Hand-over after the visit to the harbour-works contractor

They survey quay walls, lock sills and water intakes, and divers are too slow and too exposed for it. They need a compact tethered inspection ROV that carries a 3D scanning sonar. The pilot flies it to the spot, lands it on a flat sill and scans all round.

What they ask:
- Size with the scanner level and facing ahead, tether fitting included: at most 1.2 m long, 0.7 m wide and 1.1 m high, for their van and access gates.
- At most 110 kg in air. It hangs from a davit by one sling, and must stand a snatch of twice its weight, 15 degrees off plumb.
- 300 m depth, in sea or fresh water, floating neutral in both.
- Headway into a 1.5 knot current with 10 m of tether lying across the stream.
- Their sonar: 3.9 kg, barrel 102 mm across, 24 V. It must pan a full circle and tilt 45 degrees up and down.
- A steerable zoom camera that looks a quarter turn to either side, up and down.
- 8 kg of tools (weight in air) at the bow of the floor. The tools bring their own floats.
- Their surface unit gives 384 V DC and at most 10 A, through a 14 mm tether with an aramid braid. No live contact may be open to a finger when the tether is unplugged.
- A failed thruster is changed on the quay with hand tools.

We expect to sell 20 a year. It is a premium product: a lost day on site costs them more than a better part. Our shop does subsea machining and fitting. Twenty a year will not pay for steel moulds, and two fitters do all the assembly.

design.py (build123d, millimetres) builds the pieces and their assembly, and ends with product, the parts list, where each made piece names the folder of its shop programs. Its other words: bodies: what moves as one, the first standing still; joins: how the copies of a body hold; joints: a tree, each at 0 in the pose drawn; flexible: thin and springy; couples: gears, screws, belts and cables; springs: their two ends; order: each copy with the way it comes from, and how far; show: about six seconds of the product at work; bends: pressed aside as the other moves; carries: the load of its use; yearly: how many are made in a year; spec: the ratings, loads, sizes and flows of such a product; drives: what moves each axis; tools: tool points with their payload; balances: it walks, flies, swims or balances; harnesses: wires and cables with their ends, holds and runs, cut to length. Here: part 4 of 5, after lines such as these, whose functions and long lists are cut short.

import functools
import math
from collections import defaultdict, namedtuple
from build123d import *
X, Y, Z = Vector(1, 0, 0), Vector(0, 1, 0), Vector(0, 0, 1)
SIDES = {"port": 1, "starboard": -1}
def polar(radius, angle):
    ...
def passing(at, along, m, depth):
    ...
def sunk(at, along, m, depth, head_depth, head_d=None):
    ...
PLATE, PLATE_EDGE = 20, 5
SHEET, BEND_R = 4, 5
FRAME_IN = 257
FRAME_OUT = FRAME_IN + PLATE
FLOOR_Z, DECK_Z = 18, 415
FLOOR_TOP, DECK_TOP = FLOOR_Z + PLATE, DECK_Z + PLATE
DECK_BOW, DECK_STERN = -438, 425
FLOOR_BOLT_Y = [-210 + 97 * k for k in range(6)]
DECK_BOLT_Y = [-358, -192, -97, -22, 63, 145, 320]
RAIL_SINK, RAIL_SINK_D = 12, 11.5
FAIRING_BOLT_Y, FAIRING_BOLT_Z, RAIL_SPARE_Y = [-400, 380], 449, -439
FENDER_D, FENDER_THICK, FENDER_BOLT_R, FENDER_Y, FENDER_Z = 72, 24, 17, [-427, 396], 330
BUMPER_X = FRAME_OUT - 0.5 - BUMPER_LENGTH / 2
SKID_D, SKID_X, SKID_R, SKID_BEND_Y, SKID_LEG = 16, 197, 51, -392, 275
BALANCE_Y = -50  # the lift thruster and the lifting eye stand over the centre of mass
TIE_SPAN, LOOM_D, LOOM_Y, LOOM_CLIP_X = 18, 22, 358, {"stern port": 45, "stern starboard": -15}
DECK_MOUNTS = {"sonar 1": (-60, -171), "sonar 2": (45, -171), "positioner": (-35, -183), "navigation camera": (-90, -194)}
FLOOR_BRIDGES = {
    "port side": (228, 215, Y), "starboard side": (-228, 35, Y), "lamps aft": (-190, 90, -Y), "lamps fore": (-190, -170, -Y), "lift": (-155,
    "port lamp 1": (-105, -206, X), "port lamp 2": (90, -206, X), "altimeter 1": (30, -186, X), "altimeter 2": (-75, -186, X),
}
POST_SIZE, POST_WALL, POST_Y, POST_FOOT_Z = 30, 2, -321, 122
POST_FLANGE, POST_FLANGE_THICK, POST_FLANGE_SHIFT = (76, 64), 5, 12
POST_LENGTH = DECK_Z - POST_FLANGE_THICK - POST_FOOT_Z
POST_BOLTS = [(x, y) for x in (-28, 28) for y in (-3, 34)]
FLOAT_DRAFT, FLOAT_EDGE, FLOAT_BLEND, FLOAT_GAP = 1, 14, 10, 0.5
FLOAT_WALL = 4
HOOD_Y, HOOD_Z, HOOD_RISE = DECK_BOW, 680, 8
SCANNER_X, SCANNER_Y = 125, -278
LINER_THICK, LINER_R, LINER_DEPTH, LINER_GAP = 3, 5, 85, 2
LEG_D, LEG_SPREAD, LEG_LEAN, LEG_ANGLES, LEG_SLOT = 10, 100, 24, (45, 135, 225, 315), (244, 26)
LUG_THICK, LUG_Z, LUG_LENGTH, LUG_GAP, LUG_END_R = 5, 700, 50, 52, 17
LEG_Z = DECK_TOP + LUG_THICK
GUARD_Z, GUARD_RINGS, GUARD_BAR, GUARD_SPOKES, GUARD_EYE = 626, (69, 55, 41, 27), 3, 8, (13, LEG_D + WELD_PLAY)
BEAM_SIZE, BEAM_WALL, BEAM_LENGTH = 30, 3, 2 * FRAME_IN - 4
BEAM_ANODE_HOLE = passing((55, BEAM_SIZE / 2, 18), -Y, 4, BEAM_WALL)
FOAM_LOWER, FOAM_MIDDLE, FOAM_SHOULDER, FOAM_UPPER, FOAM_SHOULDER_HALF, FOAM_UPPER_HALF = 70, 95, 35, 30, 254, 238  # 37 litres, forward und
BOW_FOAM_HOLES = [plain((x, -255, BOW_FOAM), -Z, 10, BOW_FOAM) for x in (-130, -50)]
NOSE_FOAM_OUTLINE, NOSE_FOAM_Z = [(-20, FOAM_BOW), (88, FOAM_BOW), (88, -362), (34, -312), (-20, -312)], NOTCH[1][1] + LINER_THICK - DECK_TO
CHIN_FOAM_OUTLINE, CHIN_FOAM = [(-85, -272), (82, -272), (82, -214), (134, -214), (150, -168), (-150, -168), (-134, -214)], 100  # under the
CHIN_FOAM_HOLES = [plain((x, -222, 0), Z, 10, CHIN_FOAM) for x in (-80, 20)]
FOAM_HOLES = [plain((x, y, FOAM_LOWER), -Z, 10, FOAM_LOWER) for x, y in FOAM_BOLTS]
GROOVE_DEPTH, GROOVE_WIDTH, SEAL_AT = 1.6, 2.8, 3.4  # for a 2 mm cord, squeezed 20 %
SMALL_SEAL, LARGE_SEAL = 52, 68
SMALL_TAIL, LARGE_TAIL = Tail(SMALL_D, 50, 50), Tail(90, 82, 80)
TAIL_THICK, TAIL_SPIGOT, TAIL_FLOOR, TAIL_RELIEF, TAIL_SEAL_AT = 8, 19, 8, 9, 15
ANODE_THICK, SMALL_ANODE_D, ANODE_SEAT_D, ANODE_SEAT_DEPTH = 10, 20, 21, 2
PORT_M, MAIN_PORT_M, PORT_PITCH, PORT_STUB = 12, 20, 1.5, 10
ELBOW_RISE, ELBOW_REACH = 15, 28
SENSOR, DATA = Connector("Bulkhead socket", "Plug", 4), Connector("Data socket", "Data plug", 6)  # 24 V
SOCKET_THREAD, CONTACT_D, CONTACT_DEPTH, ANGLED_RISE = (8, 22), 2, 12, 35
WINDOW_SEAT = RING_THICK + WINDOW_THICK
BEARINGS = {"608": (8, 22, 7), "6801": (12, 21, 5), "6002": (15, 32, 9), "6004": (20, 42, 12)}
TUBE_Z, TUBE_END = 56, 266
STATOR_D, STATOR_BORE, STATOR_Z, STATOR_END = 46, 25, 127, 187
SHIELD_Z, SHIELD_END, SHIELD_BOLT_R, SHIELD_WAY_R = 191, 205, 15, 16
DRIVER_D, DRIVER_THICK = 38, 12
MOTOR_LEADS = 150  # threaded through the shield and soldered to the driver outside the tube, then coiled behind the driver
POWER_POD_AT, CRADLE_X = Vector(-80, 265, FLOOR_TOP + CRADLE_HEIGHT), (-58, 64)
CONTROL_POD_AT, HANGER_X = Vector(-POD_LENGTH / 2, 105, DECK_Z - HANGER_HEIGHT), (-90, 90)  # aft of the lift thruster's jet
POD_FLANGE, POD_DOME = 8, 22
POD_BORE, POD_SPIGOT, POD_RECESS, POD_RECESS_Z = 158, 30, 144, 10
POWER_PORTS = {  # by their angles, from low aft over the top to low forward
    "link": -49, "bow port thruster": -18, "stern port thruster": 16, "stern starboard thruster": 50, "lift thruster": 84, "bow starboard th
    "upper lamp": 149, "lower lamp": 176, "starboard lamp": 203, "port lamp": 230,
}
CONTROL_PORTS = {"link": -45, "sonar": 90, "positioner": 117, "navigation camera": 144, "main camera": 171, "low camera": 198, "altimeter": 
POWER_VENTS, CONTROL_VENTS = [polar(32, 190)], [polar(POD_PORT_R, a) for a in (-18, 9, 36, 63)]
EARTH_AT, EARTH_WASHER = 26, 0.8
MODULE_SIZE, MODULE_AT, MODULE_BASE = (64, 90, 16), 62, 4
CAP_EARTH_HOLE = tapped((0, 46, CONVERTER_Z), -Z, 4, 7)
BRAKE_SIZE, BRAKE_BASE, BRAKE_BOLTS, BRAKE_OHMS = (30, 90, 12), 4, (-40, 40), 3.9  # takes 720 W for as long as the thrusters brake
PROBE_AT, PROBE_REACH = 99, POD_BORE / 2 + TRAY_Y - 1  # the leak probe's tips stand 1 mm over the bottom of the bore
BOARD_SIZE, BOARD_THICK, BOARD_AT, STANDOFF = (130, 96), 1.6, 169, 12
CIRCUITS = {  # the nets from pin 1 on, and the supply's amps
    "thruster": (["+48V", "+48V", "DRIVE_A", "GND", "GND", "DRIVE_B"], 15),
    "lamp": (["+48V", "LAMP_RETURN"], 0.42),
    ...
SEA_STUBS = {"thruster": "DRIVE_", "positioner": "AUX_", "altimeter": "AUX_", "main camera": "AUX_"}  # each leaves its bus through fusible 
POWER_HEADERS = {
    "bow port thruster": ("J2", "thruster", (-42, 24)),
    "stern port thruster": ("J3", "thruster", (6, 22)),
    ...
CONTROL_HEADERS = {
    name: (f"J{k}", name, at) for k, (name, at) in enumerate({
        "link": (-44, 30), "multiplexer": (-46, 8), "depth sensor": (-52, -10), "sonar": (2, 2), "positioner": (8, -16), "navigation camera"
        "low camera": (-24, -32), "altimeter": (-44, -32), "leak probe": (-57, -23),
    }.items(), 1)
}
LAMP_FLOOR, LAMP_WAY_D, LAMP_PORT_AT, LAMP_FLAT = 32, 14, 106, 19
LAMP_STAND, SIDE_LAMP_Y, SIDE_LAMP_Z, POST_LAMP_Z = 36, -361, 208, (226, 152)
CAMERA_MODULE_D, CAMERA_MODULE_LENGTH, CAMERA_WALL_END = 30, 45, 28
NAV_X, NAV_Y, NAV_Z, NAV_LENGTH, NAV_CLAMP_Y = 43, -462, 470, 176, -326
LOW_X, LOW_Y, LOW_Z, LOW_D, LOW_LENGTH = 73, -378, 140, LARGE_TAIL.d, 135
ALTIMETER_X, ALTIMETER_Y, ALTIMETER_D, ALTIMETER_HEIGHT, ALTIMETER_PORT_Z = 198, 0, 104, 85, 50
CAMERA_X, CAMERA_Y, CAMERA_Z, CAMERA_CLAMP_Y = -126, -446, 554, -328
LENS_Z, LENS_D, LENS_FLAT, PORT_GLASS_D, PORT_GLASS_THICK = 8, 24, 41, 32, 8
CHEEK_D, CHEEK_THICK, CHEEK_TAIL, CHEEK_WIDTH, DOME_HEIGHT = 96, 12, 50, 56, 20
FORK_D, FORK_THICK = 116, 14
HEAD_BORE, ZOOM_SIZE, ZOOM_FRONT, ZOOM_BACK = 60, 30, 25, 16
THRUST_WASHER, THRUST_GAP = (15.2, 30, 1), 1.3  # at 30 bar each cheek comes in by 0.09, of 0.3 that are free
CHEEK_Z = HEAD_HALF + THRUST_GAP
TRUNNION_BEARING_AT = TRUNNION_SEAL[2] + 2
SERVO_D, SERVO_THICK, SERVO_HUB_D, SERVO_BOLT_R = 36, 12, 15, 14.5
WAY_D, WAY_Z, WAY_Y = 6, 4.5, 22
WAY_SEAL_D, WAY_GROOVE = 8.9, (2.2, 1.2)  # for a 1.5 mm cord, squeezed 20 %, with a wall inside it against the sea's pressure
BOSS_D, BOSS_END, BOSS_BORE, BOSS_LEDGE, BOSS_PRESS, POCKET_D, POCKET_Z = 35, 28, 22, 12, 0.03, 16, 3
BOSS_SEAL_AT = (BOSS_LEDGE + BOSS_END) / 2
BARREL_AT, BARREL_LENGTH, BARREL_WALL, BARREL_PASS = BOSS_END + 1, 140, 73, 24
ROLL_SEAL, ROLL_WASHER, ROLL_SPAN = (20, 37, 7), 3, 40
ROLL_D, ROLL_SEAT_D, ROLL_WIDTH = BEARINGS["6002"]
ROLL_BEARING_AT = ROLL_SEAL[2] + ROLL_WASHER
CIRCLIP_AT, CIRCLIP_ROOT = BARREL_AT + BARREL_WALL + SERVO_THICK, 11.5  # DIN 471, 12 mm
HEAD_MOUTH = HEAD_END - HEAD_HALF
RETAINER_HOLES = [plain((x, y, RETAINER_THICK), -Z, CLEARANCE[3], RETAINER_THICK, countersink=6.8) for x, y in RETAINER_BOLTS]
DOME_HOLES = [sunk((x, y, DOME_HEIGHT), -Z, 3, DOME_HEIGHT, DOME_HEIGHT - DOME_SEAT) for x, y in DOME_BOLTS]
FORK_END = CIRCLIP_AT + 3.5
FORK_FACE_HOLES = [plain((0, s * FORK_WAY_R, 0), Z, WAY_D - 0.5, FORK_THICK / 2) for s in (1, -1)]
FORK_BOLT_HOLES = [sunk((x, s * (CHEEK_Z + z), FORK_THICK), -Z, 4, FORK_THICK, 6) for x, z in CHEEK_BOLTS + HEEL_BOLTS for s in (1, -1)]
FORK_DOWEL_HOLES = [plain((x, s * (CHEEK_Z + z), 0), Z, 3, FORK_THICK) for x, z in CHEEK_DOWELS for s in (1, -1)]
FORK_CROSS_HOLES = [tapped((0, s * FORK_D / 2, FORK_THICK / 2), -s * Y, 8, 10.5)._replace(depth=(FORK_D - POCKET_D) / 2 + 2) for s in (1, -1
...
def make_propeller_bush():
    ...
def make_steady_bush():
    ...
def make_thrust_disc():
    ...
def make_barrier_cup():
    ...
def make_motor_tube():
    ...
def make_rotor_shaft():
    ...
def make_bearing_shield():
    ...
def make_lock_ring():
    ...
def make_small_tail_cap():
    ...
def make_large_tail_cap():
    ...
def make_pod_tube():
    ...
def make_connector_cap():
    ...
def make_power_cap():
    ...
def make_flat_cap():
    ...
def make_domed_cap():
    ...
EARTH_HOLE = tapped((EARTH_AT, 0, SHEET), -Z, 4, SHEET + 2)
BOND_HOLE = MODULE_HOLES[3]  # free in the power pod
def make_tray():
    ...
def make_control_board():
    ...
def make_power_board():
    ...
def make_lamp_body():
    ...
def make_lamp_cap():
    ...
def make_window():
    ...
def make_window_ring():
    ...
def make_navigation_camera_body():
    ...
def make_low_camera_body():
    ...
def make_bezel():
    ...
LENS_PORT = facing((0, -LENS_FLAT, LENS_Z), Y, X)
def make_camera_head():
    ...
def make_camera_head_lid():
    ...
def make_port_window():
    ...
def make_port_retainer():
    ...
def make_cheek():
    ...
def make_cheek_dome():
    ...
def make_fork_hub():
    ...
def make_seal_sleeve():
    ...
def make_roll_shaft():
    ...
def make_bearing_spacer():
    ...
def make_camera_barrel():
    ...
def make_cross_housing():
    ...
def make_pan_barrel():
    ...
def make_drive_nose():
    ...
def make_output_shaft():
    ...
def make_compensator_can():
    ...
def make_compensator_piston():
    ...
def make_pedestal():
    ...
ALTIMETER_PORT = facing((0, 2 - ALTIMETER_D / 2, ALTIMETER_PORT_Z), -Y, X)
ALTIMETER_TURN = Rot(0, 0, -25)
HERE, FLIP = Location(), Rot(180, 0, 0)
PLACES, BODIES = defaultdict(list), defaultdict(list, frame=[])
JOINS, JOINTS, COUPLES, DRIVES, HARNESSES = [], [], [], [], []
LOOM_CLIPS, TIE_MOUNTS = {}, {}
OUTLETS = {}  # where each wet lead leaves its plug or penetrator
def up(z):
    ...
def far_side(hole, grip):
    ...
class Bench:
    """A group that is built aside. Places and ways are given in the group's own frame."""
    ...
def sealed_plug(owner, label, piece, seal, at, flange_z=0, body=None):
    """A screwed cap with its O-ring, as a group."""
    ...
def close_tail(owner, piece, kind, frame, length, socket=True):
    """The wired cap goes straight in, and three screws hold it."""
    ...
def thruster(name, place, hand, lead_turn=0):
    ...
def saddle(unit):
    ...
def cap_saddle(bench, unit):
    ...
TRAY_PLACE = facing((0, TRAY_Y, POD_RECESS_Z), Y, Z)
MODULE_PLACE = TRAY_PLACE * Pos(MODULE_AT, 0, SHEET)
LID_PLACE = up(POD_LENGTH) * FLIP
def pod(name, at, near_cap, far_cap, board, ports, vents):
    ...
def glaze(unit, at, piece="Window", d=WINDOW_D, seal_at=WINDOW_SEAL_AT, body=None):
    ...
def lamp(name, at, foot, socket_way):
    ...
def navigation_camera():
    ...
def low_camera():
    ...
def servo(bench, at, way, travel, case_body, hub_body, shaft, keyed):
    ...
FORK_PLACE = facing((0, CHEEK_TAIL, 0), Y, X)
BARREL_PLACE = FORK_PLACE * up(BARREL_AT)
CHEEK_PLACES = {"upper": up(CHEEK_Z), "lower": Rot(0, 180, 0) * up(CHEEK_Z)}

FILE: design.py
def pan_tilt_camera():
    unit = Bench("main camera", Pos(CAMERA_X, CAMERA_Y, CAMERA_Z))
    head, fork = "camera head", "camera fork"
    unit.head = unit.put("Camera head", body=head)
    unit.zoom = unit.step([unit.copy("Zoom block", body=head)], path=[[0, 7, 0], [0, 0, -70]])[0]
    JOINS.append([unit.zoom, unit.head, "glue"])
    glaze(unit, LENS_PORT, "Port window", PORT_GLASS_D, PORT_GLASS_THICK / 2, head)
    unit.put("Port retainer", LENS_PORT * FLIP, -Y, body=head)
    unit.screws("Countersunk screw M3x8", RETAINER_HOLES, LENS_PORT * FLIP, lift=-0.04, body=head)
    lid = sealed_plug(unit, "lid", "Camera head lid", LARGE_SEAL, HERE, HEAD_MOUTH, head)
    unit.mount(lid, -Z)
    JOINS.append([lid.cap, unit.head, "glue"])  # medium thread locker
    for (side, place), trunnion in zip(CHEEK_PLACES.items(), (unit.head, lid.cap)):
        outward = Plane(place).z_dir
        unit.put("Seal sleeve", place * up(-THRUST_GAP), outward, body=head, glue=trunnion)  # bedded watertight in epoxy
        unit.put("Thrust washer", place * up(-THRUST_WASHER[2]), outward, body=fork)
        cheek = Bench(f"{side} cheek", unit.place * place)
        plate = cheek.put("Cheek", body=fork)
        cheek.put("Shaft seal 15", HERE, -Z, body=fork, press=plate)
        unit.mount(cheek, outward)
        unit.bearing("6801", place * up(TRUNNION_BEARING_AT), outward, 30, head, fork, plate, trunnion if side == "upper" else None)
    swing_place = CHEEK_PLACES["upper"] * up(CHEEK_THICK)
    unit.swing = servo(unit, swing_place, Z, 30, fork, head, unit.head, swing_place * Rot(0, 0, -90))
    back = Bench("fork hub", unit.place * FORK_PLACE)
    hub = back.put("Fork hub", body=fork)
    JOINS.extend([dowel, hub, "press"] for dowel in back.screws("Dowel 3x10", FORK_DOWEL_HOLES, lift=-5, body=fork))
    back.screws("O-ring 7x1.5", FORK_FACE_HOLES, lift=-WAY_GROOVE[1] / 2, body=fork)
    unit.mount(back, Y)
    # The wires are threaded now, while each corner of their way lies open: at the hub's pocket, its two plug holes and the cheeks' faces.
    unit.threaded_after = unit.screws("Cap screw M4x16", FORK_BOLT_HOLES, FORK_PLACE, body=fork)[-1]
    unit.screws("Screw plug", FORK_CROSS_HOLES, FORK_PLACE, lift=-0.5, body=fork)
    spindle = Bench("roll shaft", back.place)
    shaft = spindle.put("Roll shaft", body=fork, press=hub)
    spindle.put("O-ring 18x2", up(BOSS_SEAL_AT), -Z, body=fork)
    unit.mount(spindle, Y)
    barrel = Bench("camera barrel", unit.place * BARREL_PLACE)
    unit.body = barrel.put("Camera barrel")
    barrel.bearing("6002", up(ROLL_BEARING_AT + ROLL_SPAN), -Z, 70, fork, None, unit.body)
    barrel.put("Bearing spacer", up(ROLL_BEARING_AT + ROLL_WIDTH), -Z, 60)
    barrel.bearing("6002", up(ROLL_BEARING_AT), -Z, 30, fork, None, unit.body)
    barrel.put("Washer M20", up(ROLL_SEAL[2]), -Z)  # backs the seal against the sea
    barrel.put("Roll seal", HERE, -Z, press=unit.body)
    unit.mount(barrel, Y, 100)
    roll_place = BARREL_PLACE * up(BARREL_WALL)
    unit.roll = servo(unit, roll_place, Y, 100, None, fork, shaft, roll_place)
    unit.wired_after = unit.put("Circlip", FORK_PLACE * up(CIRCLIP_AT + 0.05), Y, 100, fork)
    for place in CHEEK_PLACES.values():
        outward = Plane(place).z_dir
        unit.put("O-ring 56x2", place * up(CHEEK_THICK - GROOVE_DEPTH / 2), outward, body=fork)
        unit.put("Cheek dome", place * up(CHEEK_THICK), outward, body=fork)
        unit.screws("Cap screw M3x8", DOME_HOLES, place * up(CHEEK_THICK), body=fork)
    close_tail(unit, "Small tail cap", SMALL_TAIL, BARREL_PLACE, BARREL_LENGTH)
    unit.hinge("camera roll", "frame", fork, Y, range=[-90, 90])
    unit.hinge("camera swing", fork, head, Z, range=[-90, 90])
    for joint, by in (("camera roll", unit.roll), ("camera swing", unit.swing)):
        DRIVES.append({"joint": joint, "by": list(by), "rated": 1.1, "peak": 2.0, "speed": 30, "brake": False})  # the seals of an axis take 0.3 N m at 30 bar
    return unit


def positioner_drive(owner, label, at, case_body, shaft_body):
    """Nose, seal, two bearings, output shaft and strain wave actuator: the same for pan and tilt."""
    drive = sealed_plug(owner, label, "Drive nose", LARGE_SEAL, at, body=case_body)
    width = BEARINGS["6004"][2]
    inner_rings = [drive.bearing("6004", up(k * width), Z, 40, shaft_body, case_body, drive.cap)[0] for k in range(2)]
    drive.shaft = drive.put("Output shaft", HERE, Z, 60, shaft_body)
    drive.put("Shaft seal 20", up(-NOSE_THICK), -Z, body=case_body, press=drive.cap)
    drive.actuator = drive.step([drive.copy("Actuator case", up(NOSE_DEPTH), case_body), drive.copy("Actuator output", up(TANG_Z), shaft_body)], Z)
    JOINS.extend([*([ring, drive.shaft, "press"] for ring in inner_rings), [drive.actuator[1], drive.shaft, "glue"]])
    drive.screws("Cap screw M3x12", NOSE_HOLES, lift=ACTUATOR_FLANGE, body=case_body, travel=80)
    DRIVES.append({"joint": f"scanner {label}", "by": drive.actuator, "rated": 13.6, "peak": 25, "speed": 20, "brake": False})
    return drive


CROSS_PLACE = facing((0, 0, 0), X, Y)
CROSS_SOCKET_PLACE = Pos(*CROSS_SOCKET, -CROSS_SIZE / 2) * FLIP
PAN_PLACE = up(-CROSS_SIZE / 2 - PAN_BARREL_LENGTH)
PEDESTAL_PLACE = up(DECK_TOP - SCANNER_Z)


def positioner():
    unit, pan, tilt = Bench("positioner", Pos(SCANNER_X, SCANNER_Y, SCANNER_Z)), "pan body", "sonar"
    housing = unit.put("Cross housing", CROSS_PLACE, body=pan)
    unit.put("O-ring 40x2", up(GROOVE_DEPTH / 2 - CROSS_SIZE / 2), -Z, body=pan)
    upright = Bench("pan barrel", unit.place * PAN_PLACE)
    unit.barrel = upright.put("Pan barrel", body=pan)
    upright.put("Dowel 3x10", Pos(ROOF_DOWEL_HOLE.at) * up(-5), Z, body=pan, press=unit.barrel)
    unit.mount(upright, -Z)
    unit.screws("Cap screw M4x16", NECK_BOLT_HOLES, CROSS_PLACE, lift=PAN_ROOF, body=pan, travel=150)
    unit.pan = positioner_drive(unit, "pan", PAN_PLACE, pan, None)
    unit.mount(unit.pan, -Z, 110)
    unit.tilt = positioner_drive(unit, "tilt", facing((CROSS_PORT, 0, 0), -X, Y), pan, tilt)
    unit.mount(unit.tilt, X, 110)
    # These two threads take the drives' torque, and are locked with anaerobic compound.
    JOINS.extend([[unit.pan.cap, unit.barrel, "glue"], [unit.tilt.cap, housing, "glue"]])
    unit.socket = unit.put(SENSOR.socket, CROSS_SOCKET_PLACE, -Z, body=pan)
    unit.diaphragm = unit.put("Diaphragm", CROSS_PLACE * up(CROSS_STBD), -X, body=pan)
    can = sealed_plug(unit, "compensator", "Compensator can", LARGE_SEAL, CROSS_PLACE * up(CROSS_STBD), body=pan)
    spring = can.put("Compensator spring", up(CAN_FLOOR), Z, 80)
    unit.piston = can.put("Compensator piston", HERE, Z, 100, "compensator")
    unit.mount(can, -X, 60)
    unit.spring = {"copy": spring, "from": [pan, can.point((0, 0, CAN_FLOOR))], "to": ["compensator", can.point((0, 0, PISTON_BACK))]}
    JOINTS.append({"name": "compensator", "type": "slide", "on": pan, "moves": "compensator", "at": can.point((0, 0, CAN_FLOOR)), "axis": can.way(Z), "range": [-PISTON_STROKE, PISTON_STROKE], "holds_by": "load"})
    unit.screws("Vent plug", [FILL_HOLE], CROSS_PLACE, body=pan)  # filled here with 0.5 litres of oil, which is no piece
    unit.pedestal = unit.put("Pedestal", PEDESTAL_PLACE, -Z)
    unit.screws("Cap screw M4x16", OUTPUT_HOLES, PAN_PLACE, lift=ARM_THICK - SOCKET_DEPTH, travel=160)
    arm_place = CROSS_PLACE * up(ARM_X)
    arm = unit.put("Tilt arm", arm_place, X, body=tilt)
    unit.screws("Cap screw M4x16", ARM_HOLES[:2], arm_place, body=tilt)
    for hub, drive, hole, place, body in ((unit.pedestal, unit.pan, PEDESTAL_PIN_HOLE, PEDESTAL_PLACE, None), (arm, unit.tilt, ARM_PIN_HOLE, arm_place, tilt)):
        (pin,) = unit.screws("Cross pin", [hole], place, lift=-(hole.depth + CROSS_PIN_LENGTH) / 2, body=body)
        JOINS.extend([pin, other, "press"] for other in (hub, drive.shaft))
    for hole in PEDESTAL_DOWEL_HOLES:
        unit.put("Dowel 5x20", PEDESTAL_PLACE * Pos(hole.at) * up(-PEDESTAL_FOOT), -Z, press=unit.pedestal)
    unit.anode(PEDESTAL_ANODE_HOLE, PEDESTAL_PLACE)
    unit.anode(CROSS_ANODE_HOLE, CROSS_PLACE, pan)
    unit.mounts = {name: unit.tie_mount(PAN_PLACE * facing(hole.at, -hole.along, Z), "Button screw M4x6", pan) for name, hole in LEAD_MOUNT_HOLES.items()}
    unit.hinge("scanner pan", "frame", pan, Z, range=[-180, 180])
    unit.hinge("scanner tilt", pan, tilt, -X, range=[-55, 65])  # scans use 45 each way; the float ends the way down
    return unit


def fit_sonar(bench):
    axes = Pos(SCANNER_X, SCANNER_Y, SCANNER_Z)
    (plug,) = bench.step([bench.copy(SENSOR.plug, axes * CROSS_SOCKET_PLACE, "pan body")], path=[[0, 0, -16], [26, -42, 0], [0, 0, 170]])  # it comes round the barrel, in the well
    bench.outlet("positioner", scanner.socket, axes * CROSS_SOCKET_PLACE, (0, 0, SENSOR.end), Z, drawn=plug, after=plug)
    collar = axes * facing((0, 0, SONAR_Z), -Y, X)
    cradle = bench.put("Sonar cradle", collar, Z, body="sonar")
    bench.screws("Cap screw M5x25", ARM_HOLES[2:], axes * CROSS_PLACE * up(ARM_X), body="sonar")
    sonar = bench.put("Sonar", axes * Pos(0, SONAR_Y, SONAR_Z), Z, 90, "sonar", clamp=cradle)
    bench.put("Sonar strap", collar, Z, 80, "sonar", clamp=sonar)
    bench.screws("Cap screw M5x30", COLLAR_HOLES, collar, body="sonar")
    tail = axes * facing((0, SONAR_Y + SONAR_TAIL, SONAR_Z), Y, -Z)
    socket = bench.put(DATA.socket, tail, Y, body="sonar")  # it comes fitted and wired with the sonar
    plug = bench.put("Angled plug", tail, Y, 20, "sonar")
    bench.outlet("sonar", socket, tail, (ELBOW_REACH, 0, ANGLED_RISE), X, drawn=plug, after=plug)


def strap_pod(bench, unit, seat, stations, way, foot_holes):
    """Two cradles or hangers on the plate, the pod in them, two straps round it."""
    centre = unit.place.position
    places = [bench.place.inverse() * footed((x, centre.Y, centre.Z), X, -way) for x in stations]
    seats = bench.step([bench.copy(seat, place) for place in places], way)
    if way == Z:
        bench.screws("Cap screw M6x30", foot_holes)
    else:
        bench.bolts("Cap screw M6x30", foot_holes, washer="Wide washer M6")
    lean_way = Plane(places[0] * STRAP_PLACE).y_dir
    bench.mount(unit, lean_way, 100)
    JOINS.extend([unit.tube, name, "clamp"] for name in seats)
    for place in places:
        bench.put("Pod strap", place * STRAP_PLACE, lean_way, 100, clamp=unit.tube)
        bench.screws("Cap screw M6x65", STRAP_HOLES, place * STRAP_PLACE, travel=120)


def barrel_nuts(bench, bolt_y):
    bench.step([bench.copy("Barrel nut", Pos(hole.at.X, hole.at.Y, PLATE / 2)) for hole in barrel_nut_holes(bolt_y)], Z)


HANDS = {"bow port": "Right", "bow starboard": "Left", "stern port": "Left", "stern starboard": "Right"}

thrusters = {name: thruster(name, place, HANDS[name]) for name, place in THRUSTERS.items()}
lift_thruster = thruster("lift", LIFT_THRUSTER, "Right", lead_turn=180)
power_pod = pod("power pod", POWER_POD_AT, "Power cap", "Domed cap", "Power board", POWER_PORTS, POWER_VENTS)
control_pod = pod("control pod", CONTROL_POD_AT, "Connector cap", "Flat cap", "Control board", CONTROL_PORTS, CONTROL_VENTS)
side_lamps = {side: lamp(f"{side} lamp", (s * (FRAME_IN - LAMP_STAND), SIDE_LAMP_Y, SIDE_LAMP_Z), s * X, Vector(-0.35 * s, 0, -1).normalized()) for side, s in SIDES.items()}
post_lamps = [lamp(f"{level} lamp", (-POST_SIZE / 2 - LAMP_STAND, POST_Y, z), X, -X) for level, z in zip(("upper", "lower"), POST_LAMP_Z)]
nose_camera, blue_camera, main_camera, scanner = navigation_camera(), low_camera(), pan_tilt_camera(), positioner()


def floor_group():
    floor = Bench("floor", up(FLOOR_Z))
    floor.put("Floor")
    barrel_nuts(floor, FLOOR_BOLT_Y)
    for s, holes in zip(SIDES.values(), (FLOOR_SKID_HOLES[:4], FLOOR_SKID_HOLES[4:])):
        floor.put("Skid", Pos(s * SKID_X, SKID_BEND_Y, -SKID_D / 2), -Z)
        floor.bolts("Frame screw M6x30", holes)
    place = Pos(ALTIMETER_X, ALTIMETER_Y, PLATE)
    floor.put("Altimeter", place, Z)
    floor.screws("Cap screw M6x20", FLOOR_ALTIMETER_HOLES)
    floor.connector("altimeter", place * ALTIMETER_TURN * ALTIMETER_PORT)
    for name, hole in FLOOR_CLIP_HOLES.items():
        LOOM_CLIPS[name] = floor.put(f"Cable clip {LOOM_D}", Pos(hole.at) * Rot(0, 0, 180), Z)
        floor.screws("Cap screw M4x16", [hole], lift=2 * CLIP_STRIP)
    strap_pod(floor, power_pod, "Pod cradle", CRADLE_X, Z, FLOOR_POD_HOLES)
    floor.screws("Wide washer M8", FLOOR_BALLAST_HOLES)
    floor.screws("Hex screw M8x100", FLOOR_BALLAST_HOLES, lift=2, travel=110)
    return floor

def lifting_frame():
    """TIG welded in a jig, with 4 mm fillets all round, and proof loaded to 4 kN."""
    frame = Bench("lifting frame", Pos(0, BALANCE_Y))
    guard, legs = frame.put("Thruster guard", up(GUARD_Z)), {}
    for angle in LEG_ANGLES:
        place = Rot(0, 0, angle) * Pos(leg_radius(LEG_Z), 0, LEG_Z) * Rot(0, -LEG_LEAN, 0)
        legs[angle] = frame.put("Lifting leg", place, -Plane(place).z_dir, 110, weld=guard)
    lug = frame.put("Lifting lug", up(LUG_Z), Z)
    frame.put("Lifting bar", up(LUG_Z) * LIFT_BAR_PLACE, Y, 90, weld=lug)
    for angle, leg in legs.items():
        JOINS.append([lug, leg, "weld"])
        frame.put("Lifting foot", Pos(*polar(leg_radius(LEG_Z), angle), DECK_TOP), -Z, weld=leg)
    return frame


def deck_group():
    deck, world = Bench("deck", up(DECK_Z)), up(-DECK_Z)
    plate = deck.put("Deck")
    barrel_nuts(deck, DECK_BOLT_Y)
    JOINS.extend([insert, plate, "press"] for insert in deck.screws("Insert M8", DECK_INSERT_HOLES))
    saddles = []
    for piece, place, holes in (("Camera saddle", CAMERA_SADDLE_PLACE, DECK_SADDLE_HOLES[:2]), ("Navigation saddle", NAV_SADDLE_PLACE, DECK_SADDLE_HOLES[2:])):
        saddles.append(deck.put(piece, world * place, Z))
        deck.screws("Cap screw M6x30", holes)
    for piece, places, bolts in (("Tow cheek", TOW_PLACES, DECK_TOW_HOLES), ("Thruster bracket", [BRACKET_PLACE], [DECK_BRACKET_HOLES])):
        for place, holes in zip(places, bolts):
            deck.put(piece, world * place, Plane(place).z_dir)
            deck.through_bolts(holes)
    deck.mount(lifting_frame(), Z)
    for place, holes in zip(BEAM_PLACES, DECK_BEAM_HOLES):
        deck.put("Cross beam", world * place, -Z)
        deck.screws("Cap screw M6x40", holes, lift=LUG_THICK)
        deck.nuts(holes, PLATE + BEAM_WALL)
        deck.screws("Small anode", [BEAM_ANODE_HOLE], world * place, travel=20)
        deck.screws("Cap screw M4x20", [BEAM_ANODE_HOLE], world * place, ANODE_THICK, travel=30)
        deck.screws("Lock nut M4", [far_side(BEAM_ANODE_HOLE, BEAM_WALL)], world * place, travel=10)
    for name, hole in DECK_MOUNT_HOLES.items():
        TIE_MOUNTS[name] = deck.tie_mount(Pos(hole.at), "Button screw M4x16")
    post = Bench("post", Pos(0, POST_Y, POST_FOOT_Z))
    post.put("Post flange", up(POST_LENGTH), Z, weld=post.put("Post"))  # TIG fillet all round
    deck.mount(post, -Z)
    deck.screws("Cap screw M6x20", [passing((x, POST_Y + y, -POST_FLANGE_THICK), Z, 6, SHEET) for x, y in POST_BOLTS])
    for unit, screw, holes in ((post_lamps[1], "Cap screw M6x12", POST_HOLES[1:2]), (blue_camera, "Cap screw M6x16", POST_HOLES[2:]), (post_lamps[0], "Cap screw M6x12", POST_HOLES[:1])):
        deck.mount(unit, holes[0].along)
        deck.screws(screw, holes, world * post.place)
    lift_thruster.mount(saddle(lift_thruster), -X)
    cap_saddle(lift_thruster, lift_thruster)
    deck.mount(lift_thruster, -Z, 260)
    deck.screws("Button screw M6x35", BRACKET_LEG_HOLES, world * BRACKET_PLACE)
    strap_pod(deck, control_pod, "Pod hanger", HANGER_X, -Z, DECK_POD_HOLES)
    for name, unit in thrusters.items():
        deck.mount(saddle(unit), -Z)
        deck.bolts("Cap screw M6x45", DECK_THRUSTER_HOLES[name], washer="Wide washer M6")
        deck.mount(unit, path=[[0, 0, -10], unit.way(-300 * Z)])
        cap_saddle(deck, unit)
    deck.put("Chin foam", up(-CHIN_FOAM), -Z, 100)
    deck.screws("Wide washer M8", CHIN_FOAM_HOLES, up(-CHIN_FOAM))
    deck.screws("Hex screw M8x120", CHIN_FOAM_HOLES, up(-CHIN_FOAM), lift=2, travel=125)
    deck.put("Bow foam", up(PLATE), Z, 120)
    deck.screws("Wide washer M8", BOW_FOAM_HOLES, up(PLATE))
    deck.screws("Cap screw M8x80", BOW_FOAM_HOLES, up(PLATE), lift=2, travel=100)
    for unit, clamp, place, ring in zip((main_camera, nose_camera), (CAMERA_SADDLE, NAV_SADDLE), (CAMERA_SADDLE_PLACE, NAV_SADDLE_PLACE), saddles):
        deck.mount(unit, -Y, 250)
        deck.pinch(clamp, world * place, ring, unit.body)
    deck.anode(BARREL_ANODE_HOLE, world * main_camera.place * BARREL_PLACE)
    return deck


def fairing_group():
    cover = Bench("fairing")
    shell = cover.put("Fairing")
    behind_hood = Pos(0, HOOD_Y + FLOAT_WALL + 0.1, DECK_TOP + LINER_GAP) * Rot(90 - FLOAT_DRAFT, 0, 0)
    cover.put("Recess liner", behind_hood, -Z, 230, glue=shell)
    for hole in FAIRING_HOLES:
        cover.put("Bonded nut", facing(hole.at + hole.along * (FLOAT_WALL + lean(FAIRING_BOLT_Z)), hole.along - Z * lean(DECK_TOP + 1)), hole.along, 20, glue=shell)
    return cover


def vehicle():
    rov = Bench("vehicle")
    rov.mount(deck_group())
    plate_place = {"port": facing((FRAME_IN, 0, 0), X, Y), "starboard": facing((-FRAME_OUT, 0, 0), X, Y)}

    def from_outside(s, x, spots, head_depth=0):
        return [sunk((s * x, y, z), -s * X, 6, PLATE, head_depth) for y, z in spots]

    for side, s in SIDES.items():
        wall = Bench(f"{side} side")
        wall.put("Side frame", plate_place[side])
        for y in FENDER_Y:
            place = facing((s * FRAME_OUT, y, FENDER_Z), s * X, Y)
            wall.put("Fender", place, s * X)
            wall.screws("Cap screw M5x30", FENDER_FACE_HOLES, place)
            wall.bolts("Frame screw M6x35", FENDER_BACK_HOLES, place * up(-PLATE))
        wall.mount(side_lamps[side], -s * X)
        wall.bolts("Frame screw M6x30", from_outside(s, FRAME_OUT, [(SIDE_LAMP_Y, SIDE_LAMP_Z)]))
        rov.mount(wall, s * X, 150)
        rov.put(f"{side.title()} rail", facing((s * FRAME_OUT, 0, 0), s * X, s * Y), s * X)
        rov.bolts("Rail screw M6x50", from_outside(s, FRAME_OUT + PLATE, [(h.at.X, h.at.Y) for h in RAIL_DECK_HOLES], RAIL_SINK))
        place = Pos(s * BUMPER_X, DECK_BOW, DECK_Z + PLATE / 2)
        rov.put("Bumper", place, -Y)
        rov.screws("Cap screw M5x25", BUMPER_HOLES, place)
    rov.mount(floor_group(), -Z, 300)
    for s in SIDES.values():
        rov.framed = rov.bolts("Frame screw M6x45", from_outside(s, FRAME_OUT, [(y, FLOOR_Z + PLATE / 2) for y in FLOOR_BOLT_Y]))[-1]
    core = Bench("foam core", up(DECK_TOP))
    middle = core.put("Middle foam", up(FOAM_LOWER), Z, glue=core.put("Lower foam"))
    core.put("Foam strip", HERE, -Z, glue=middle)
    shoulder = core.put("Shoulder foam", up(FOAM_LOWER + FOAM_MIDDLE), Z, glue=middle)
    upper = core.put("Upper foam", up(FOAM_LOWER + FOAM_MIDDLE + FOAM_SHOULDER), Z, glue=shoulder)
    core.put("Crown foam", up(FOAM_LOWER + FOAM_MIDDLE + FOAM_SHOULDER + FOAM_UPPER), Z, glue=upper)
    nose = core.put("Nose foam", up(NOSE_FOAM_Z), -Z, 130, glue=shoulder)
    core.put("Notch liner", Pos(0, HOOD_Y + FLOAT_WALL + LINER_GAP + 0.5, LINER_GAP) * Rot(90, 0, 0), -Z, 120, glue=nose)
    rov.mount(core, Z, 350)
    rov.screws("Wide washer M8", FOAM_HOLES, core.place, travel=170)
    rov.screws("Cap screw M8x90", FOAM_HOLES, core.place, lift=2, travel=260)
    rov.mount(fairing_group(), Z, 350)
    for s in SIDES.values():
        rov.bolts("Rail screw M6x20", from_outside(s, FRAME_OUT + PLATE, [(y, FAIRING_BOLT_Z) for y in FAIRING_BOLT_Y], RAIL_SINK))
    rov.mount(scanner, Z, 280)
    rov.screws("Cap screw M8x30", PEDESTAL_FOOT_HOLES, scanner.place * PEDESTAL_PLACE, travel=280)
    fit_sonar(rov)
    rov.termination = rov.put("Tether termination", Pos(TOW_POINT), Y, 80)
    for place in TOW_PLACES:
        rov.tethered = rov.screws("Cap screw M6x14", TOW_LEG_HOLES, place, travel=20)[-1]
    for (x, y), plates in BALLAST_STATIONS.items():
        for k in range(plates + 1):
            rov.put("Ballast plate" if k < plates else "Lock nut M8", Pos(x, y, FLOOR_TOP + k * BALLAST_SIZE[2]), Z, 85 - k * BALLAST_SIZE[2])
    rov.step([rov.copy("Lifting sling")], in_place="threaded")
    return rov


rov = vehicle()


# ---------------------------------------------------------------- Wiring
# 384 V, 10 A: from the surface unit down the tether to the bus converter. The stop button, its contactor and the insulation monitor are topside.
# Earth goes to the tray, and from there by a wire of its own to the converter's cap.
# 48 V, 79 A: bus converter to power board. Five motor drivers (15 A, fuse 20 A, bus DRIVE), four lamps (0.42 A, fuse 3 A, dimmer Q1), link (2.1 A, fuse 4 A).
# The control holds the five drivers to 60 A together, which keeps the tether under 10 A.
# From 53 V on, the chopper Q2 puts the thrusters' braking energy into the brake resistor (slow fuse 7 A).
# 24 V, 5 A: U1 of the control board, a fuse to each outlet. Sonar (Ethernet), pan and tilt actuators, camera servos, zoom and altimeter (bus AUX), cameras, multiplexer.
# The pilot's commands reach the controller from the multiplexer by the pair HOST, which stays inside the pod.
# 3.3 V, 0.5 A: U2 of the control board. Controller; compass, gyro and accelerometer, depth sensor (I2C); the leak probes of both pods.

Cable = namedtuple("Cable", "kind d supply")
THRUSTER_CABLE = Cable("blue PUR cable 6x0.25, supply cores 1.5, twisted pair", 11, "1.5 mm2")
LINK_CABLE = Cable("green PUR cable 8x0.25, supply cores 0.5, twisted pairs", 8.5, "0.5 mm2")
LAMP_CABLE = Cable("black PUR cable 2x0.5", 6, "0.5 mm2")
SONAR_CABLE = Cable("blue PUR robot cable 6x0.25, twisted pairs", 8, "0.25 mm2")
SENSOR_CABLE = Cable("black PUR robot cable 4x0.25, twisted pairs", 6, "0.25 mm2")
CAMERA_CABLE = Cable("black PUR cable 6x0.25, twisted pairs", 7, "0.25 mm2")
TETHER_CABLE = "yellow PUR tether 5x2.5, 600 V, twisted pair, aramid braid"
SUPPLY_COLOURS = {"+48V": "red", "+24V": "orange", "+3V3": "violet", "GND": "black", "LAMP_RETURN": "grey", "BRAKE_RETURN": "grey"}


def colour(net):
    return SUPPLY_COLOURS.get(net, "white" if net[-1] in "AP" else "blue")


def pins(circuit):
    """Pin, net and amps of each conductor."""
    nets, amps = CIRCUITS[circuit]
    return [(pin, net, amps / nets.count(net) if net in SUPPLY_COLOURS else 0.02) for pin, net in enumerate(nets, 1)]


def wires(circuit, a, b, supply="AWG24", signal="AWG26", fused=None, ref=None):
    """Pin to pin. Behind its fuse the board names the supply fused, and behind its resistors a bus by the header's ref."""
    def named(net):
        if ref and circuit in SEA_STUBS and net.startswith(SEA_STUBS[circuit]):
            return f"{net}_{ref}>{net}"
        return f"{fused}>{net}" if fused and net[0] == "+" else net

    return [[named(net), f"{a}.{pin}", f"{b}.{pin}", f"{supply if net in SUPPLY_COLOURS else signal} PTFE {colour(net)}", amps] for pin, net, amps in pins(circuit)]


def cable(kind, circuit, a, b):
    cores = [[net, str(pin), str(pin), f"{colour(net)} {kind.supply}" if net in SUPPLY_COLOURS else colour(net), amps] for pin, net, amps in pins(circuit)]
    return {"kind": kind.kind, "d": kind.d, "from": a, "to": b, "cores": cores}


def harness(name, ends, runs, **words):
    HARNESSES.append({"name": name.capitalize(), "ends": ends, "runs": runs, **words})


def pigtail(unit, socket, at, out, frame=HERE):
    """The dry side of a socket or penetrator, which comes with its wires."""
    return unit.end(socket, "lead", at, out, frame)


def solder_cups(unit, socket, at, out, row, frame=HERE):
    """Soldered once the wires are threaded."""
    return unit.end(socket, "solder", at, out, frame, row, pitch=1.5, fitted_in_place=True)


def wire_thruster(unit):
    top = SHIELD_END + DRIVER_THICK
    phases = [[f"PHASE_{p}", f"motor.{k}", f"driver.{k}", f"AWG16 PTFE {c}", 12] for k, (p, c) in enumerate(zip("UVW", ("red", "black", "white")), 1)]
    slack = [unit.point((*polar(radius, angle), top + z)) for radius, angle, z in ((19, 120, 11), (20, 175, 13), (20, 230, 14), (20, 285, 15), (19, 340, 16), (12, 30, 20), (3, 270, 21))]
    halls = [[f"HALL_{p}", f"motor.{k}", f"driver.{k}", "AWG30 PTFE blue", 0.02] for k, p in enumerate(("5V", "0V", "U", "V", "W"), 4)]
    harness(
        f"{unit.name} motor",
        {"motor": unit.end(unit.stator, "lead", (0, SHIELD_WAY_R, STATOR_END), Z), "driver": unit.end(unit.driver, "solder", (0, -12, top), Z, pitch=2, row=X)},
        [["motor", MOTOR_LEADS, unit.point((0, SHIELD_WAY_R, top)), *slack, "driver"]],
        wires=phases + halls, after=unit.lock_ring,
    )
    harness(
        f"{unit.name} feed",
        {"driver": unit.end(unit.driver, "solder", (9, 0, top), Z, pitch=2.5, row=Y), "tail": pigtail(unit, unit.tail.socket, (0, 0, TUBE_END + TAIL_THICK - PORT_STUB), -Z)},
        [["driver", 105, *(unit.point((*polar(13, -90 * k), top + 16 + 5 * k)) for k in range(4)), "tail"]],
        wires=wires("thruster", "driver", "tail", "AWG16"), after=unit.wired_after,
    )


def wire_pod(unit, headers):
    """From each socket of the cap, and from the leak probe, to its header on the board."""
    for port, (socket, (px, py)) in unit.sockets.items():
        ref, circuit, (bx, by) = headers[port]
        rail = CIRCUITS[circuit][0][0]
        fused = "+48V_LAMPS" if circuit == "lamp" else None if unit is control_pod and port == "link" else f"{rail}_{ref}"
        height, header_z = 18 + 0.6 * py, POD_RECESS_Z + BOARD_AT + bx
        way = [(by, -20, header_z), (by, height + 14, header_z - 25), (0.9 * px, (py + height) / 2, 50), (px, py, PORT_STUB - POD_FLANGE)]
        length = round(sum(map(math.dist, way, way[1:])) + 12, -1)
        harness(
            f"{unit.name} {port}",
            {"board": {"board": unit.board, "ref": ref, "keyed": "numbered sleeve", "fitted_in_place": True}, "socket": pigtail(unit, socket, way[-1], Z)},
            [{"via": ["board", length, *map(unit.point, way[1:-1]), "socket"], "cover": "twisted"}],
            wires=wires(circuit, "board", "socket", "AWG16" if circuit == "thruster" else "AWG22", fused=fused, ref=ref), after=unit.wired_after,
        )
    ends = {"board": {"board": unit.board, "ref": headers["leak probe"][0]}, "probe": pigtail(unit, unit.probe, (PROBE_AT, 0, SHEET + 2), Z, TRAY_PLACE)}
    harness(f"{unit.name} leak probe", ends, [["board", 55, "probe"]], wires=wires("leak probe", "board", "probe", "AWG26"), after=unit.wired_after)


def module_end(unit, by, x, y, **words):
    return unit.end(unit.module, by, (x, y, MODULE_SIZE[2]), Z, unit.module_place, row=Y, **words)


def wire_modules():
    middle = (0, 0, PORT_STUB - POD_FLANGE)
    unit = power_pod
    harness(
        "tether pigtail",
        {
            "tether": pigtail(unit, unit.middle, middle, Z), "converter": module_end(unit, "Mega-Fit 2", 10, -22), "board": {"board": unit.board, "ref": POWER_HEADERS["telemetry"][0]},
            "earth": unit.end(unit.earth, "ring M4", EARTH_HOLE.at + Z * EARTH_WASHER, Y, TRAY_PLACE, Z),
        },
        [
            {"via": ["tether", 385, *map(unit.point, ((-10, 25, 55), (-55, -10, 95), (-62, 25, 150), (-55, -15, 205))), "converter"], "cover": "sleeve"},
            ["tether", 95, unit.point((30, -20, 30)), "earth"], {"via": ["tether", 180, unit.point((-14, 16, 80)), "board"], "cover": "twisted"},
        ],
        wires=[
            ["+384V", "tether.3", "converter.1", "AWG16 PTFE 600 V brown", 10], ["0V", "tether.4", "converter.2", "AWG16 PTFE 600 V blue", 10],
            ["PE", "tether.5", "earth.1", "AWG16 PTFE green-yellow"], *wires("telemetry", "board", "tether"),
        ],
        after=unit.wired_after,
    )
    harness(
        "cap earth",
        {
            "tray": unit.end(unit.bond, "ring M4", BOND_HOLE.at + Z * EARTH_WASHER, -Y, TRAY_PLACE, Z),
            "cap": unit.end(unit.cap_earth, "ring M4", CAP_EARTH_HOLE.at + Z * EARTH_WASHER, X, LID_PLACE, Z),
        },
        [["tray", 420, *map(unit.point, ((22, -20, 96), (60, 20, 120), (64, -20, 170), (56, 36, 215), (62, -10, 250))), "cap"]],  # longer than the live wires, so it is the last to part
        wires=[["PE", "tray.1", "cap.1", "AWG16 PTFE green-yellow"]], after=unit.wired_after,
    )
    ref = POWER_HEADERS["brake"][0]
    ends = {"board": {"board": unit.board, "ref": ref}, "resistor": pigtail(unit, unit.brake, (0, 26, BRAKE_SIZE[2]), Z, MODULE_PLACE)}
    harness("brake", ends, [["board", 85, "resistor"]], wires=wires("brake", "board", "resistor", "AWG18", fused=f"+48V_{ref}"), after=unit.wired_after)
    harness(
        "bus",
        {"converter": module_end(unit, "SB50", -20, 0, amps=120), "board": {"board": unit.board, "ref": "J1"}},
        [["converter", 265, *map(unit.point, ((0, 50, 190), (0, 56, 120), (0, 30, 92), (0, 0, 118))), "board"]],  # with slack to plug it before the cap shuts
        wires=[["+48V", "converter.1", "board.1", "AWG6 silicone red", 79], ["GND", "converter.2", "board.2", "AWG6 silicone black", 79]], after=unit.wired_after,
    )
    unit = control_pod
    for name, end, length, fused in (("depth sensor", pigtail(unit, unit.middle, middle, Z), 150, False), ("multiplexer", module_end(unit, "Micro-Fit 2x8", 12, 8, keyed="label"), 65, True)):
        ref = CONTROL_HEADERS[name][0]
        harness(
            name, {"board": {"board": unit.board, "ref": ref}, "unit": end}, [{"via": ["board", length, "unit"], "cover": "twisted"}],
            wires=wires(name, "board", "unit", fused=fused and f"+24V_{ref}"), after=unit.wired_after,
        )


def wire_lamp(unit):
    ends = {"led": unit.end(unit.led, "lead", (0, 0, LAMP_FLOOR), Z), "socket": solder_cups(unit, unit.socket, (LAMP_FLAT - PORT_STUB, 0, LAMP_PORT_AT), -X, Y)}
    coil = [unit.point((*polar(5, 90 * k), LAMP_FLOOR + 10 + 4.2 * k)) for k in range(15)]
    harness(f"{unit.name} inside", ends, [["led", 135, *coil, "socket"]], wires=wires("lamp", "led", "socket"), after=unit.led)


def wire_fixed_camera(unit, length):
    back = WINDOW_SEAT + 1 - CAMERA_WALL_END + CAMERA_MODULE_LENGTH
    ends = {"camera": unit.end(unit.module, "lead", (0, 0, back), Z, unit.module_place), "socket": solder_cups(unit, unit.tail.socket, (0, 0, length + TAIL_THICK - PORT_STUB), -Z, X)}
    turn = [unit.point((*polar(16, 90 * k), length - 62 + 10 * k)) for k in range(5)]
    harness(f"{unit.name} inside", ends, [{"via": ["camera", length + 28, *turn, "socket"], "cover": "twisted"}], wires=wires(unit.name, "camera", "socket"), after=unit.module)


def wire_main_camera(unit):
    """Through the cheeks and the hollow roll shaft; the wires twist along both axes, and unplug behind the roll servo."""
    upper, lower = CHEEK_PLACES.values()
    servo_back = BARREL_WALL + SERVO_THICK

    def in_barrel(*points):
        return [unit.point(at, BARREL_PLACE) for at in points]

    def inline(out, mate, **words):
        return {"by": "PicoBlade 6", "at": unit.point((0, 19, 112), BARREL_PLACE), "out": unit.way(out, BARREL_PLACE), "row": unit.way(X, BARREL_PLACE), "mates": mate, **words}

    def way_to(cheek):
        return [unit.point(at, cheek) for at in ((0, CHEEK_TAIL + FORK_THICK / 2, 8 - CHEEK_Z), (0, CHEEK_TAIL + FORK_THICK / 2, 0), (0, CHEEK_TAIL, WAY_Z), (0, WAY_Y + 6, WAY_Z))]

    def fine(circuit, a, b):
        return wires(circuit, a, b, "AWG30", "AWG30")

    ends = {
        "plug": inline(-Z, "Main camera tail.plug", after=unit.wired_after, fitted_in_place=True),
        "roll": unit.end(unit.roll[0], "JST GH 4", (*polar(13, 235), servo_back), Z, BARREL_PLACE, polar(1, 145), after=unit.wired_after, fitted_in_place=True, keyed="label"),
        "swing": unit.end(unit.swing[0], "JST GH 4", (*polar(SERVO_D / 2, 45), CHEEK_THICK + 7), polar(1, 45), upper, polar(1, 135), fitted_in_place=True),
        "zoom": unit.end(unit.zoom, "lead", (0, 0, LENS_Z - ZOOM_SIZE / 2), -Z, fitted_in_place=True),
    }
    holds = {  # beads of silicone
        "hub": {"by": "glue", "on": "Fork hub-1", "at": unit.point((0, 0, POCKET_Z + 2), FORK_PLACE), "along": unit.way(X, FORK_PLACE)},
        "cheek": {"by": "glue", "on": "Cheek-2", "at": unit.point((0, WAY_Y, CHEEK_THICK - 1), lower), "along": unit.way(Z, lower)},
        "fork": {"at": unit.point((0, 0, servo_back + 14), BARREL_PLACE), "along": unit.way(-Z, BARREL_PLACE)},
    }
    runs = [
        ["plug", 65, *in_barrel((6, 14, 98), (12, 4, 108), (5, 0, 114)), "fork"], ["roll", 42, *in_barrel((-8, -11, 108)), "fork"], ["fork", 131, *(unit.point((0, 0, z), FORK_PLACE) for z in (FORK_END, BOSS_END, BOSS_LEDGE)), "hub"],
        ["hub", 87, *way_to(lower), "cheek", 81, unit.point((0, WAY_Y / 2, CHEEK_THICK + 9), lower), unit.point((0, 0, CHEEK_THICK), lower), "zoom"],
        ["hub", 107, *way_to(upper), unit.point((0, WAY_Y, CHEEK_THICK + 2), upper), unit.point((*polar(23, 65), CHEEK_THICK + 8), upper), "swing"],
    ]
    harness("main camera fork", ends, runs, holds=holds, wires=fine("zoom", "plug", "zoom") + fine("servos", "roll", "swing"), after=unit.threaded_after)
    ends = {
        "socket": solder_cups(unit, unit.tail.socket, (0, 0, BARREL_LENGTH + TAIL_THICK - PORT_STUB), -Z, X, BARREL_PLACE),
        "plug": inline(Z, "Main camera fork.plug"),
        "roll": unit.end(unit.roll[0], "JST GH 4", (*polar(13, 305), servo_back), Z, BARREL_PLACE, polar(1, 35), keyed="label"),
    }
    runs = [["socket", 75, *in_barrel((-8, -6, 118), (-16, 4, 116), (-8, 12, 126)), "plug"], ["socket", 100, *in_barrel((4, -10, 122), (-12, -17, 114), (14, -16, 104)), "roll"]]
    harness("main camera tail", ends, runs, wires=fine("zoom", "socket", "plug") + fine("servos", "socket", "roll"), after=unit.wired_after)


def wire_positioner(unit):
    reach = NOSE_DEPTH + ACTUATOR_LENGTH
    ends = {
        "socket": solder_cups(unit, unit.socket, (0, 0, -PORT_STUB), -Z, X, CROSS_SOCKET_PLACE),
        "pan": unit.end(unit.pan.actuator[0], "lead", (0, 0, reach), Z, PAN_PLACE),
        "tilt": unit.end(unit.tilt.actuator[0], "solder", (CROSS_PORT - reach, 0, 0), -X, pitch=2.5, row=Y, fitted_in_place=True),
    }
    runs = [["socket", 105, unit.point((-66, 0, 18)), unit.point((-50, 18, 10)), "tilt"], ["tilt", 115, unit.point((-42, 0, -14)), unit.point((-20, 0, -27)), unit.point((0, 0, -42)), "pan"]]
    harness("positioner inside", ends, runs, wires=wires("positioner", "socket", "tilt") + wires("positioner", "tilt", "pan"), after=f"@{unit.tilt.name}")


def mounted(mount, d, **words):
    """A cable tie on a mount, round a lead of that diameter."""
    name, place = mount
    return {"tie": name, "at": list((place * up(TIE_MOUNT[2] + d / 2)).position), "along": list(Plane(place).x_dir), **words}


def bridge(name, d):
    """A cable tie at a mount on the deck or a bridge of the floor."""
    if name in TIE_MOUNTS:
        return mounted(TIE_MOUNTS[name], d)
    x, y, along = FLOOR_BRIDGES[name]
    return {"tie": "Floor-1", "at": [x, y, FLOOR_TOP + d / 2], "along": list(along)}


def wet(name, leads, runs, holds=None):
    """Moulded leads outside the housings, each as (cable, circuit, outlet, outlet). All are laid before the float goes on."""
    ends = {outlet: {**OUTLETS[outlet], "keyed": "contact pattern and numbered sleeve"} for lead in leads for outlet in lead[2:]}
    harness(name, ends, runs, holds=holds or {}, cables=[cable(*lead) for lead in leads], after=rov.framed)


def thruster_lead(name):
    return THRUSTER_CABLE, "thruster", f"power pod: {name} thruster", f"{name} thruster"


def along_stern(x):
    return {"at": [x, LOOM_Y, FLOOR_TOP + LOOM_D / 2 + CLIP_STRIP], "along": list(-X)}


def round_scanner(radius, angle, z):
    x, y = polar(radius, angle)
    return [round(SCANNER_X + x, 1), round(SCANNER_Y + y, 1), z]

def wire_outside():
    wet(
        "stern loom",
        [thruster_lead("bow port"), thruster_lead("stern port"), (LINK_CABLE, "link", "power pod: link", "control pod: link")],
        [
            ["bow port thruster", 495, [244, -105, 195], [248, -20, 136], [246, 60, 96], "port side", 215, [200, 330, 46], "port fork"],
            ["stern port thruster", 415, [225, 215, 232], [195, 320, 215], [190, 380, 120], "port fork"],
            ["control pod: link", 1005, [-232, 130, 180], [-190, 105, 152], [0, 75, 150], [130, 45, 180], [222, 60, 185], [236, 150, 118], [242, 270, 66], [205, 355, 60], "port fork"],
            {"via": ["port fork", 75, "stern port", 60, "stern starboard", 63, "starboard fork"], "cover": "ties"},
            ["starboard fork", 235, [-155, 384, 52], [-200, 356, 82], "power pod: bow port thruster"],
            ["starboard fork", 195, [-172, 335, 60], "power pod: link"],
            ["starboard fork", 250, [-150, 396, 86], [-196, 366, 126], "power pod: stern port thruster"],
        ],
        {
            "port side": bridge("port side", 11), "port fork": along_stern(120), "starboard fork": along_stern(-78),
            **{name: {"by": LOOM_CLIPS[name], **along_stern(x)} for name, x in LOOM_CLIP_X.items()},
        },
    )
    run = ["bow starboard thruster", 350, "side", 365, [-236, 160, 110], [-205, 225, 176], "power pod: bow starboard thruster"]
    wet("bow starboard lead", [thruster_lead("bow starboard")], [run], {"side": bridge("starboard side", 11)})
    wet("stern starboard lead", [thruster_lead("stern starboard")], [["stern starboard thruster", 300, [-248, 215, 240], [-235, 305, 200], "power pod: stern starboard thruster"]])
    run = ["lift thruster", 355, [-115, -60, 230], [-150, -45, 100], "tie", 380, [-172, 140, 85], [-232, 215, 150], [-205, 268, 186], "power pod: lift thruster"]
    wet("lift lead", [thruster_lead("lift")], [run], {"tie": bridge("lift", 11)})
    lamps = [f"{name} lamp" for name in ("upper", "lower", "starboard", "port")]
    wet(
        "lamp loom",
        [(LAMP_CABLE, "lamp", f"power pod: {lamp}", lamp) for lamp in lamps],
        [
            *([f"power pod: {lamp}", length, "lamps aft"] for lamp, length in zip(lamps, (215, 192, 180, 182))), {"via": ["lamps aft", 262, "lamps fore"], "cover": "ties"},
            *(["lamps fore", length, lamp] for lamp, length in zip(lamps, (275, 210, 215))), ["lamps fore", 150, "port lamp 1", 197, "port lamp 2", 215, "port lamp"],
        ],
        {name: bridge(name, d) for name, d in (("lamps aft", 15), ("lamps fore", 15), ("port lamp 1", 6), ("port lamp 2", 6))},
    )
    for name, kind, run, bridges in (
        ("altimeter", SENSOR_CABLE, [415, [-222, 20, 195], [-175, -95, 150], [-155, -168, 70], "altimeter 2", 106, "altimeter 1", 180], ["altimeter 1", "altimeter 2"]),
        ("low camera", SENSOR_CABLE, [490, [-222, 10, 232], [-180, -100, 215], [-90, -150, 180], [30, -140, 145]], []),
        ("main camera", CAMERA_CABLE, [435, [-228, 5, 272], [-200, -70, 390], [-165, -115, 480], [-130, -140, 548]], []),
        ("navigation camera", SENSOR_CABLE, [385, [-220, 25, 305], [-200, -100, 400], [-175, -160, 446], "tie", 162], ["tie"]),
    ):
        holds = {hold: bridge(name if hold == "tie" else hold, kind.d) for hold in bridges}
        wet(f"{name} lead", [(kind, name, f"control pod: {name}", name)], [[f"control pod: {name}", *run, name]], holds)
    # These two are tied and looped on the open deck, and their plugs drawn up through the well. Each is then tied to the pan barrel,
    # with slack below to wind half a turn round the pedestal either way; the loops are checked through the deck's hand hole.
    for name, kind, to_deck, slack, loop in (
        ("sonar", SONAR_CABLE, [440, [-232, 60, 335], [-176, -70, 415], [-150, -150, 446], "sonar 1 tie", 106, "sonar 2 tie"], [560, (105, 65, 442), (92, 5, 466), (70, -30, 480), (55, 10, 530)], [385, (58, 35, 705), (125, 80, 730), (180, 112, 780)]),
        ("positioner", SENSOR_CABLE, [435, [-220, 45, 322], [-186, -88, 410], [-160, -160, 448], "positioner tie"], [510, (105, 108, 440), (65, 120, 456), (55, 170, 490), (55, 185, 540)], [61]),
    ):
        holds = {"barrel": mounted(scanner.mounts[name], kind.d, after=OUTLETS[name]["after"]), **{f"{tie} tie": bridge(tie, kind.d) for tie in DECK_MOUNTS if tie.startswith(name)}}
        run = [f"control pod: {name}", *to_deck, slack[0], *(round_scanner(*at) for at in slack[1:]), "barrel", loop[0], *(round_scanner(*at) for at in loop[1:]), name]
        wet(f"{name} lead", [(kind, name, f"control pod: {name}", name)], [run], holds)


def wire_tether():
    """Its braid ends in the termination; a slack tail goes on from there to the plug."""
    cores = [["DSL_P", "1", "1", "white 0.25 mm2", 0.02], ["DSL_N", "2", "2", "grey 0.25 mm2", 0.02], ["+384V", "3", "3", "brown", 10], ["0V", "4", "4", "blue", 10], ["PE", "5", "5", "green-yellow", 0]]
    fore, aft = (rov.end(rov.termination, "mould", TOW_POINT + way * reach, way) for way, reach in ((-Y, TERMINATION[1] / 2), (Y, TERMINATION[1] / 2 + RESTRICTOR)))
    surface = {"by": "open", "at": [-440, 830, TETHER_D / 2], "out": [0.98, -0.2, 0]}
    for name, outer, inner, run in (("tether", surface, aft, [710]), ("tether tail", fore, OUTLETS["tether"], [580, [-55, 285, 315], [-170, 280, 270], [-250, 270, 225], [-245, 265, 145]])):
        cables = [{"kind": TETHER_CABLE, "d": TETHER_D, "from": "outer", "to": "inner", "cores": cores}]
        harness(name, {"outer": outer, "inner": inner}, [["outer", *run, "inner"]], cables=cables, after=rov.tethered)


for each in (*thrusters.values(), lift_thruster):
    wire_thruster(each)
for each in (*side_lamps.values(), *post_lamps):
    wire_lamp(each)
wire_pod(power_pod, POWER_HEADERS)
wire_pod(control_pod, CONTROL_HEADERS)
wire_modules()
wire_fixed_camera(nose_camera, NAV_LENGTH)
wire_fixed_camera(blue_camera, LOW_LENGTH)
wire_main_camera(main_camera)
wire_positioner(scanner)
wire_outside()
wire_tether()


def copies(piece, shape):
    return [place * shape for place in PLACES[piece]]


if __name__ == "__main__":
    assembly = Compound(children=[
        *copies("Side frame", make_side_frame()),  # Side frame
        *copies("Port rail", make_port_rail()),  # Port rail
        *copies("Starboard rail", make_starboard_rail()),  # Starboard rail
        *copies("Deck", make_deck()),  # Deck
        *copies("Floor", make_floor()),  # Floor
        *copies("Fender", make_fender()),  # Fender
        *copies("Bumper", make_bumper()),  # Bumper
        *copies("Skid", make_skid()),  # Skid
        *copies("Post", make_post()),  # Post
        *copies("Post flange", make_post_flange()),  # Post flange
        *copies("Lifting lug", make_lifting_lug()),  # Lifting lug
        *copies("Lifting bar", make_lifting_bar()),  # Lifting bar
        *copies("Lifting leg", make_lifting_leg()),  # Lifting leg
        *copies("Lifting foot", make_lifting_foot()),  # Lifting foot
        *copies("Thruster guard", make_thruster_guard()),  # Thruster guard
        *copies("Cross beam", make_cross_beam()),  # Cross beam
        *copies("Thruster bracket", make_thruster_bracket()),  # Thruster bracket
        *copies("Ballast plate", make_ballast_plate()),  # Ballast plate
        *copies("Thruster saddle", make_thruster_saddle()),  # Thruster saddle
        *copies("Saddle cap", make_saddle_cap()),  # Saddle cap
        *copies("Pod cradle", make_pod_cradle()),  # Pod cradle
        *copies("Pod hanger", make_pod_hanger()),  # Pod hanger
        *copies("Camera saddle", make_camera_saddle()),  # Camera saddle
        *copies("Navigation saddle", make_navigation_saddle()),  # Navigation saddle
        *copies("Low camera saddle", make_low_camera_saddle()),  # Low camera saddle
        *copies("Lamp clamp", make_lamp_clamp()),  # Lamp clamp
        *copies("Tow cheek", make_tow_cheek()),  # Tow cheek
        *copies("Fairing", make_fairing()),  # Fairing
        *copies("Recess liner", make_recess_liner()),  # Recess liner
        *copies("Notch liner", make_notch_liner()),  # Notch liner
        *copies("Lower foam", make_lower_foam()),  # Lower foam
        *copies("Foam strip", make_foam_strip()),  # Foam strip
        *copies("Middle foam", make_middle_foam()),  # Middle foam
        *copies("Upper foam", make_upper_foam()),  # Upper foam
        *copies("Duct", make_duct()),  # Duct
        *copies("Strut ring", make_strut_ring()),  # Strut ring
        *copies("Right propeller", make_right_propeller()),  # Right propeller
        *copies("Left propeller", make_left_propeller()),  # Left propeller
        *copies("Hub sleeve", make_hub_sleeve()),  # Hub sleeve
        *copies("Propeller bush", make_propeller_bush()),  # Propeller bush
        *copies("Steady bush", make_steady_bush()),  # Steady bush
        *copies("Thrust disc", make_thrust_disc()),  # Thrust disc
        *copies("Barrier cup", make_barrier_cup()),  # Barrier cup
        *copies("Motor tube", make_motor_tube()),  # Motor tube
        *copies("Rotor shaft", make_rotor_shaft()),  # Rotor shaft
        *copies("Bearing shield", make_bearing_shield()),  # Bearing shield
        *copies("Lock ring", make_lock_ring()),  # Lock ring
        *copies("Small tail cap", make_small_tail_cap()),  # Small tail cap
        *copies("Navigation tail cap", make_small_tail_cap()),  # Navigation tail cap
        *copies("Large tail cap", make_large_tail_cap()),  # Large tail cap
        *copies("Pod tube", make_pod_tube()),  # Pod tube
        *copies("Connector cap", make_connector_cap()),  # Connector cap
        *copies("Power cap", make_power_cap()),  # Power cap
        *copies("Flat cap", make_flat_cap()),  # Flat cap
        *copies("Domed cap", make_domed_cap()),  # Domed cap
        *copies("Tray", make_tray()),  # Tray
        *copies("Power board", make_power_board()),  # Power board
        *copies("Control board", make_control_board()),  # Control board
        *copies("Lamp body", make_lamp_body()),  # Lamp body
        *copies("Lamp cap", make_lamp_cap()),  # Lamp cap
        *copies("Window", make_window()),  # Window
        *copies("Window ring", make_window_ring()),  # Window ring
        *copies("Navigation camera body", make_navigation_camera_body()),  # Navigation camera body
        *copies("Low camera body", make_low_camera_body()),  # Low camera body
        *copies("Bezel", make_bezel()),  # Bezel
        *copies("Camera head", make_camera_head()),  # Camera head
        *copies("Camera head lid", make_camera_head_lid()),  # Camera head lid
        *copies("Port window", make_port_window()),  # Port window
        *copies("Port retainer", make_port_retainer()),  # Port retainer
        *copies("Cheek", make_cheek()),  # Cheek
        *copies("Cheek dome", make_cheek_dome()),  # Cheek dome
        *copies("Fork hub", make_fork_hub()),  # Fork hub
        *copies("Seal sleeve", make_seal_sleeve()),  # Seal sleeve
        *copies("Roll shaft", make_roll_shaft()),  # Roll shaft
        *copies("Bearing spacer", make_bearing_spacer()),  # Bearing spacer
        *copies("Camera barrel", make_camera_barrel()),  # Camera barrel
        *copies("Cross housing", make_cross_housing()),  # Cross housing
        *copies("Pan barrel", make_pan_barrel()),  # Pan barrel
        *copies("Drive nose", make_drive_nose()),  # Drive nose
        *copies("Output shaft", make_output_shaft()),  # Output shaft
        *copies("Compensator can", make_compensator_can()),  # Compensator can
        *copies("Compensator piston", make_compensator_piston()),  # Compensator piston
        *copies("Pedestal", make_pedestal()),  # Pedestal
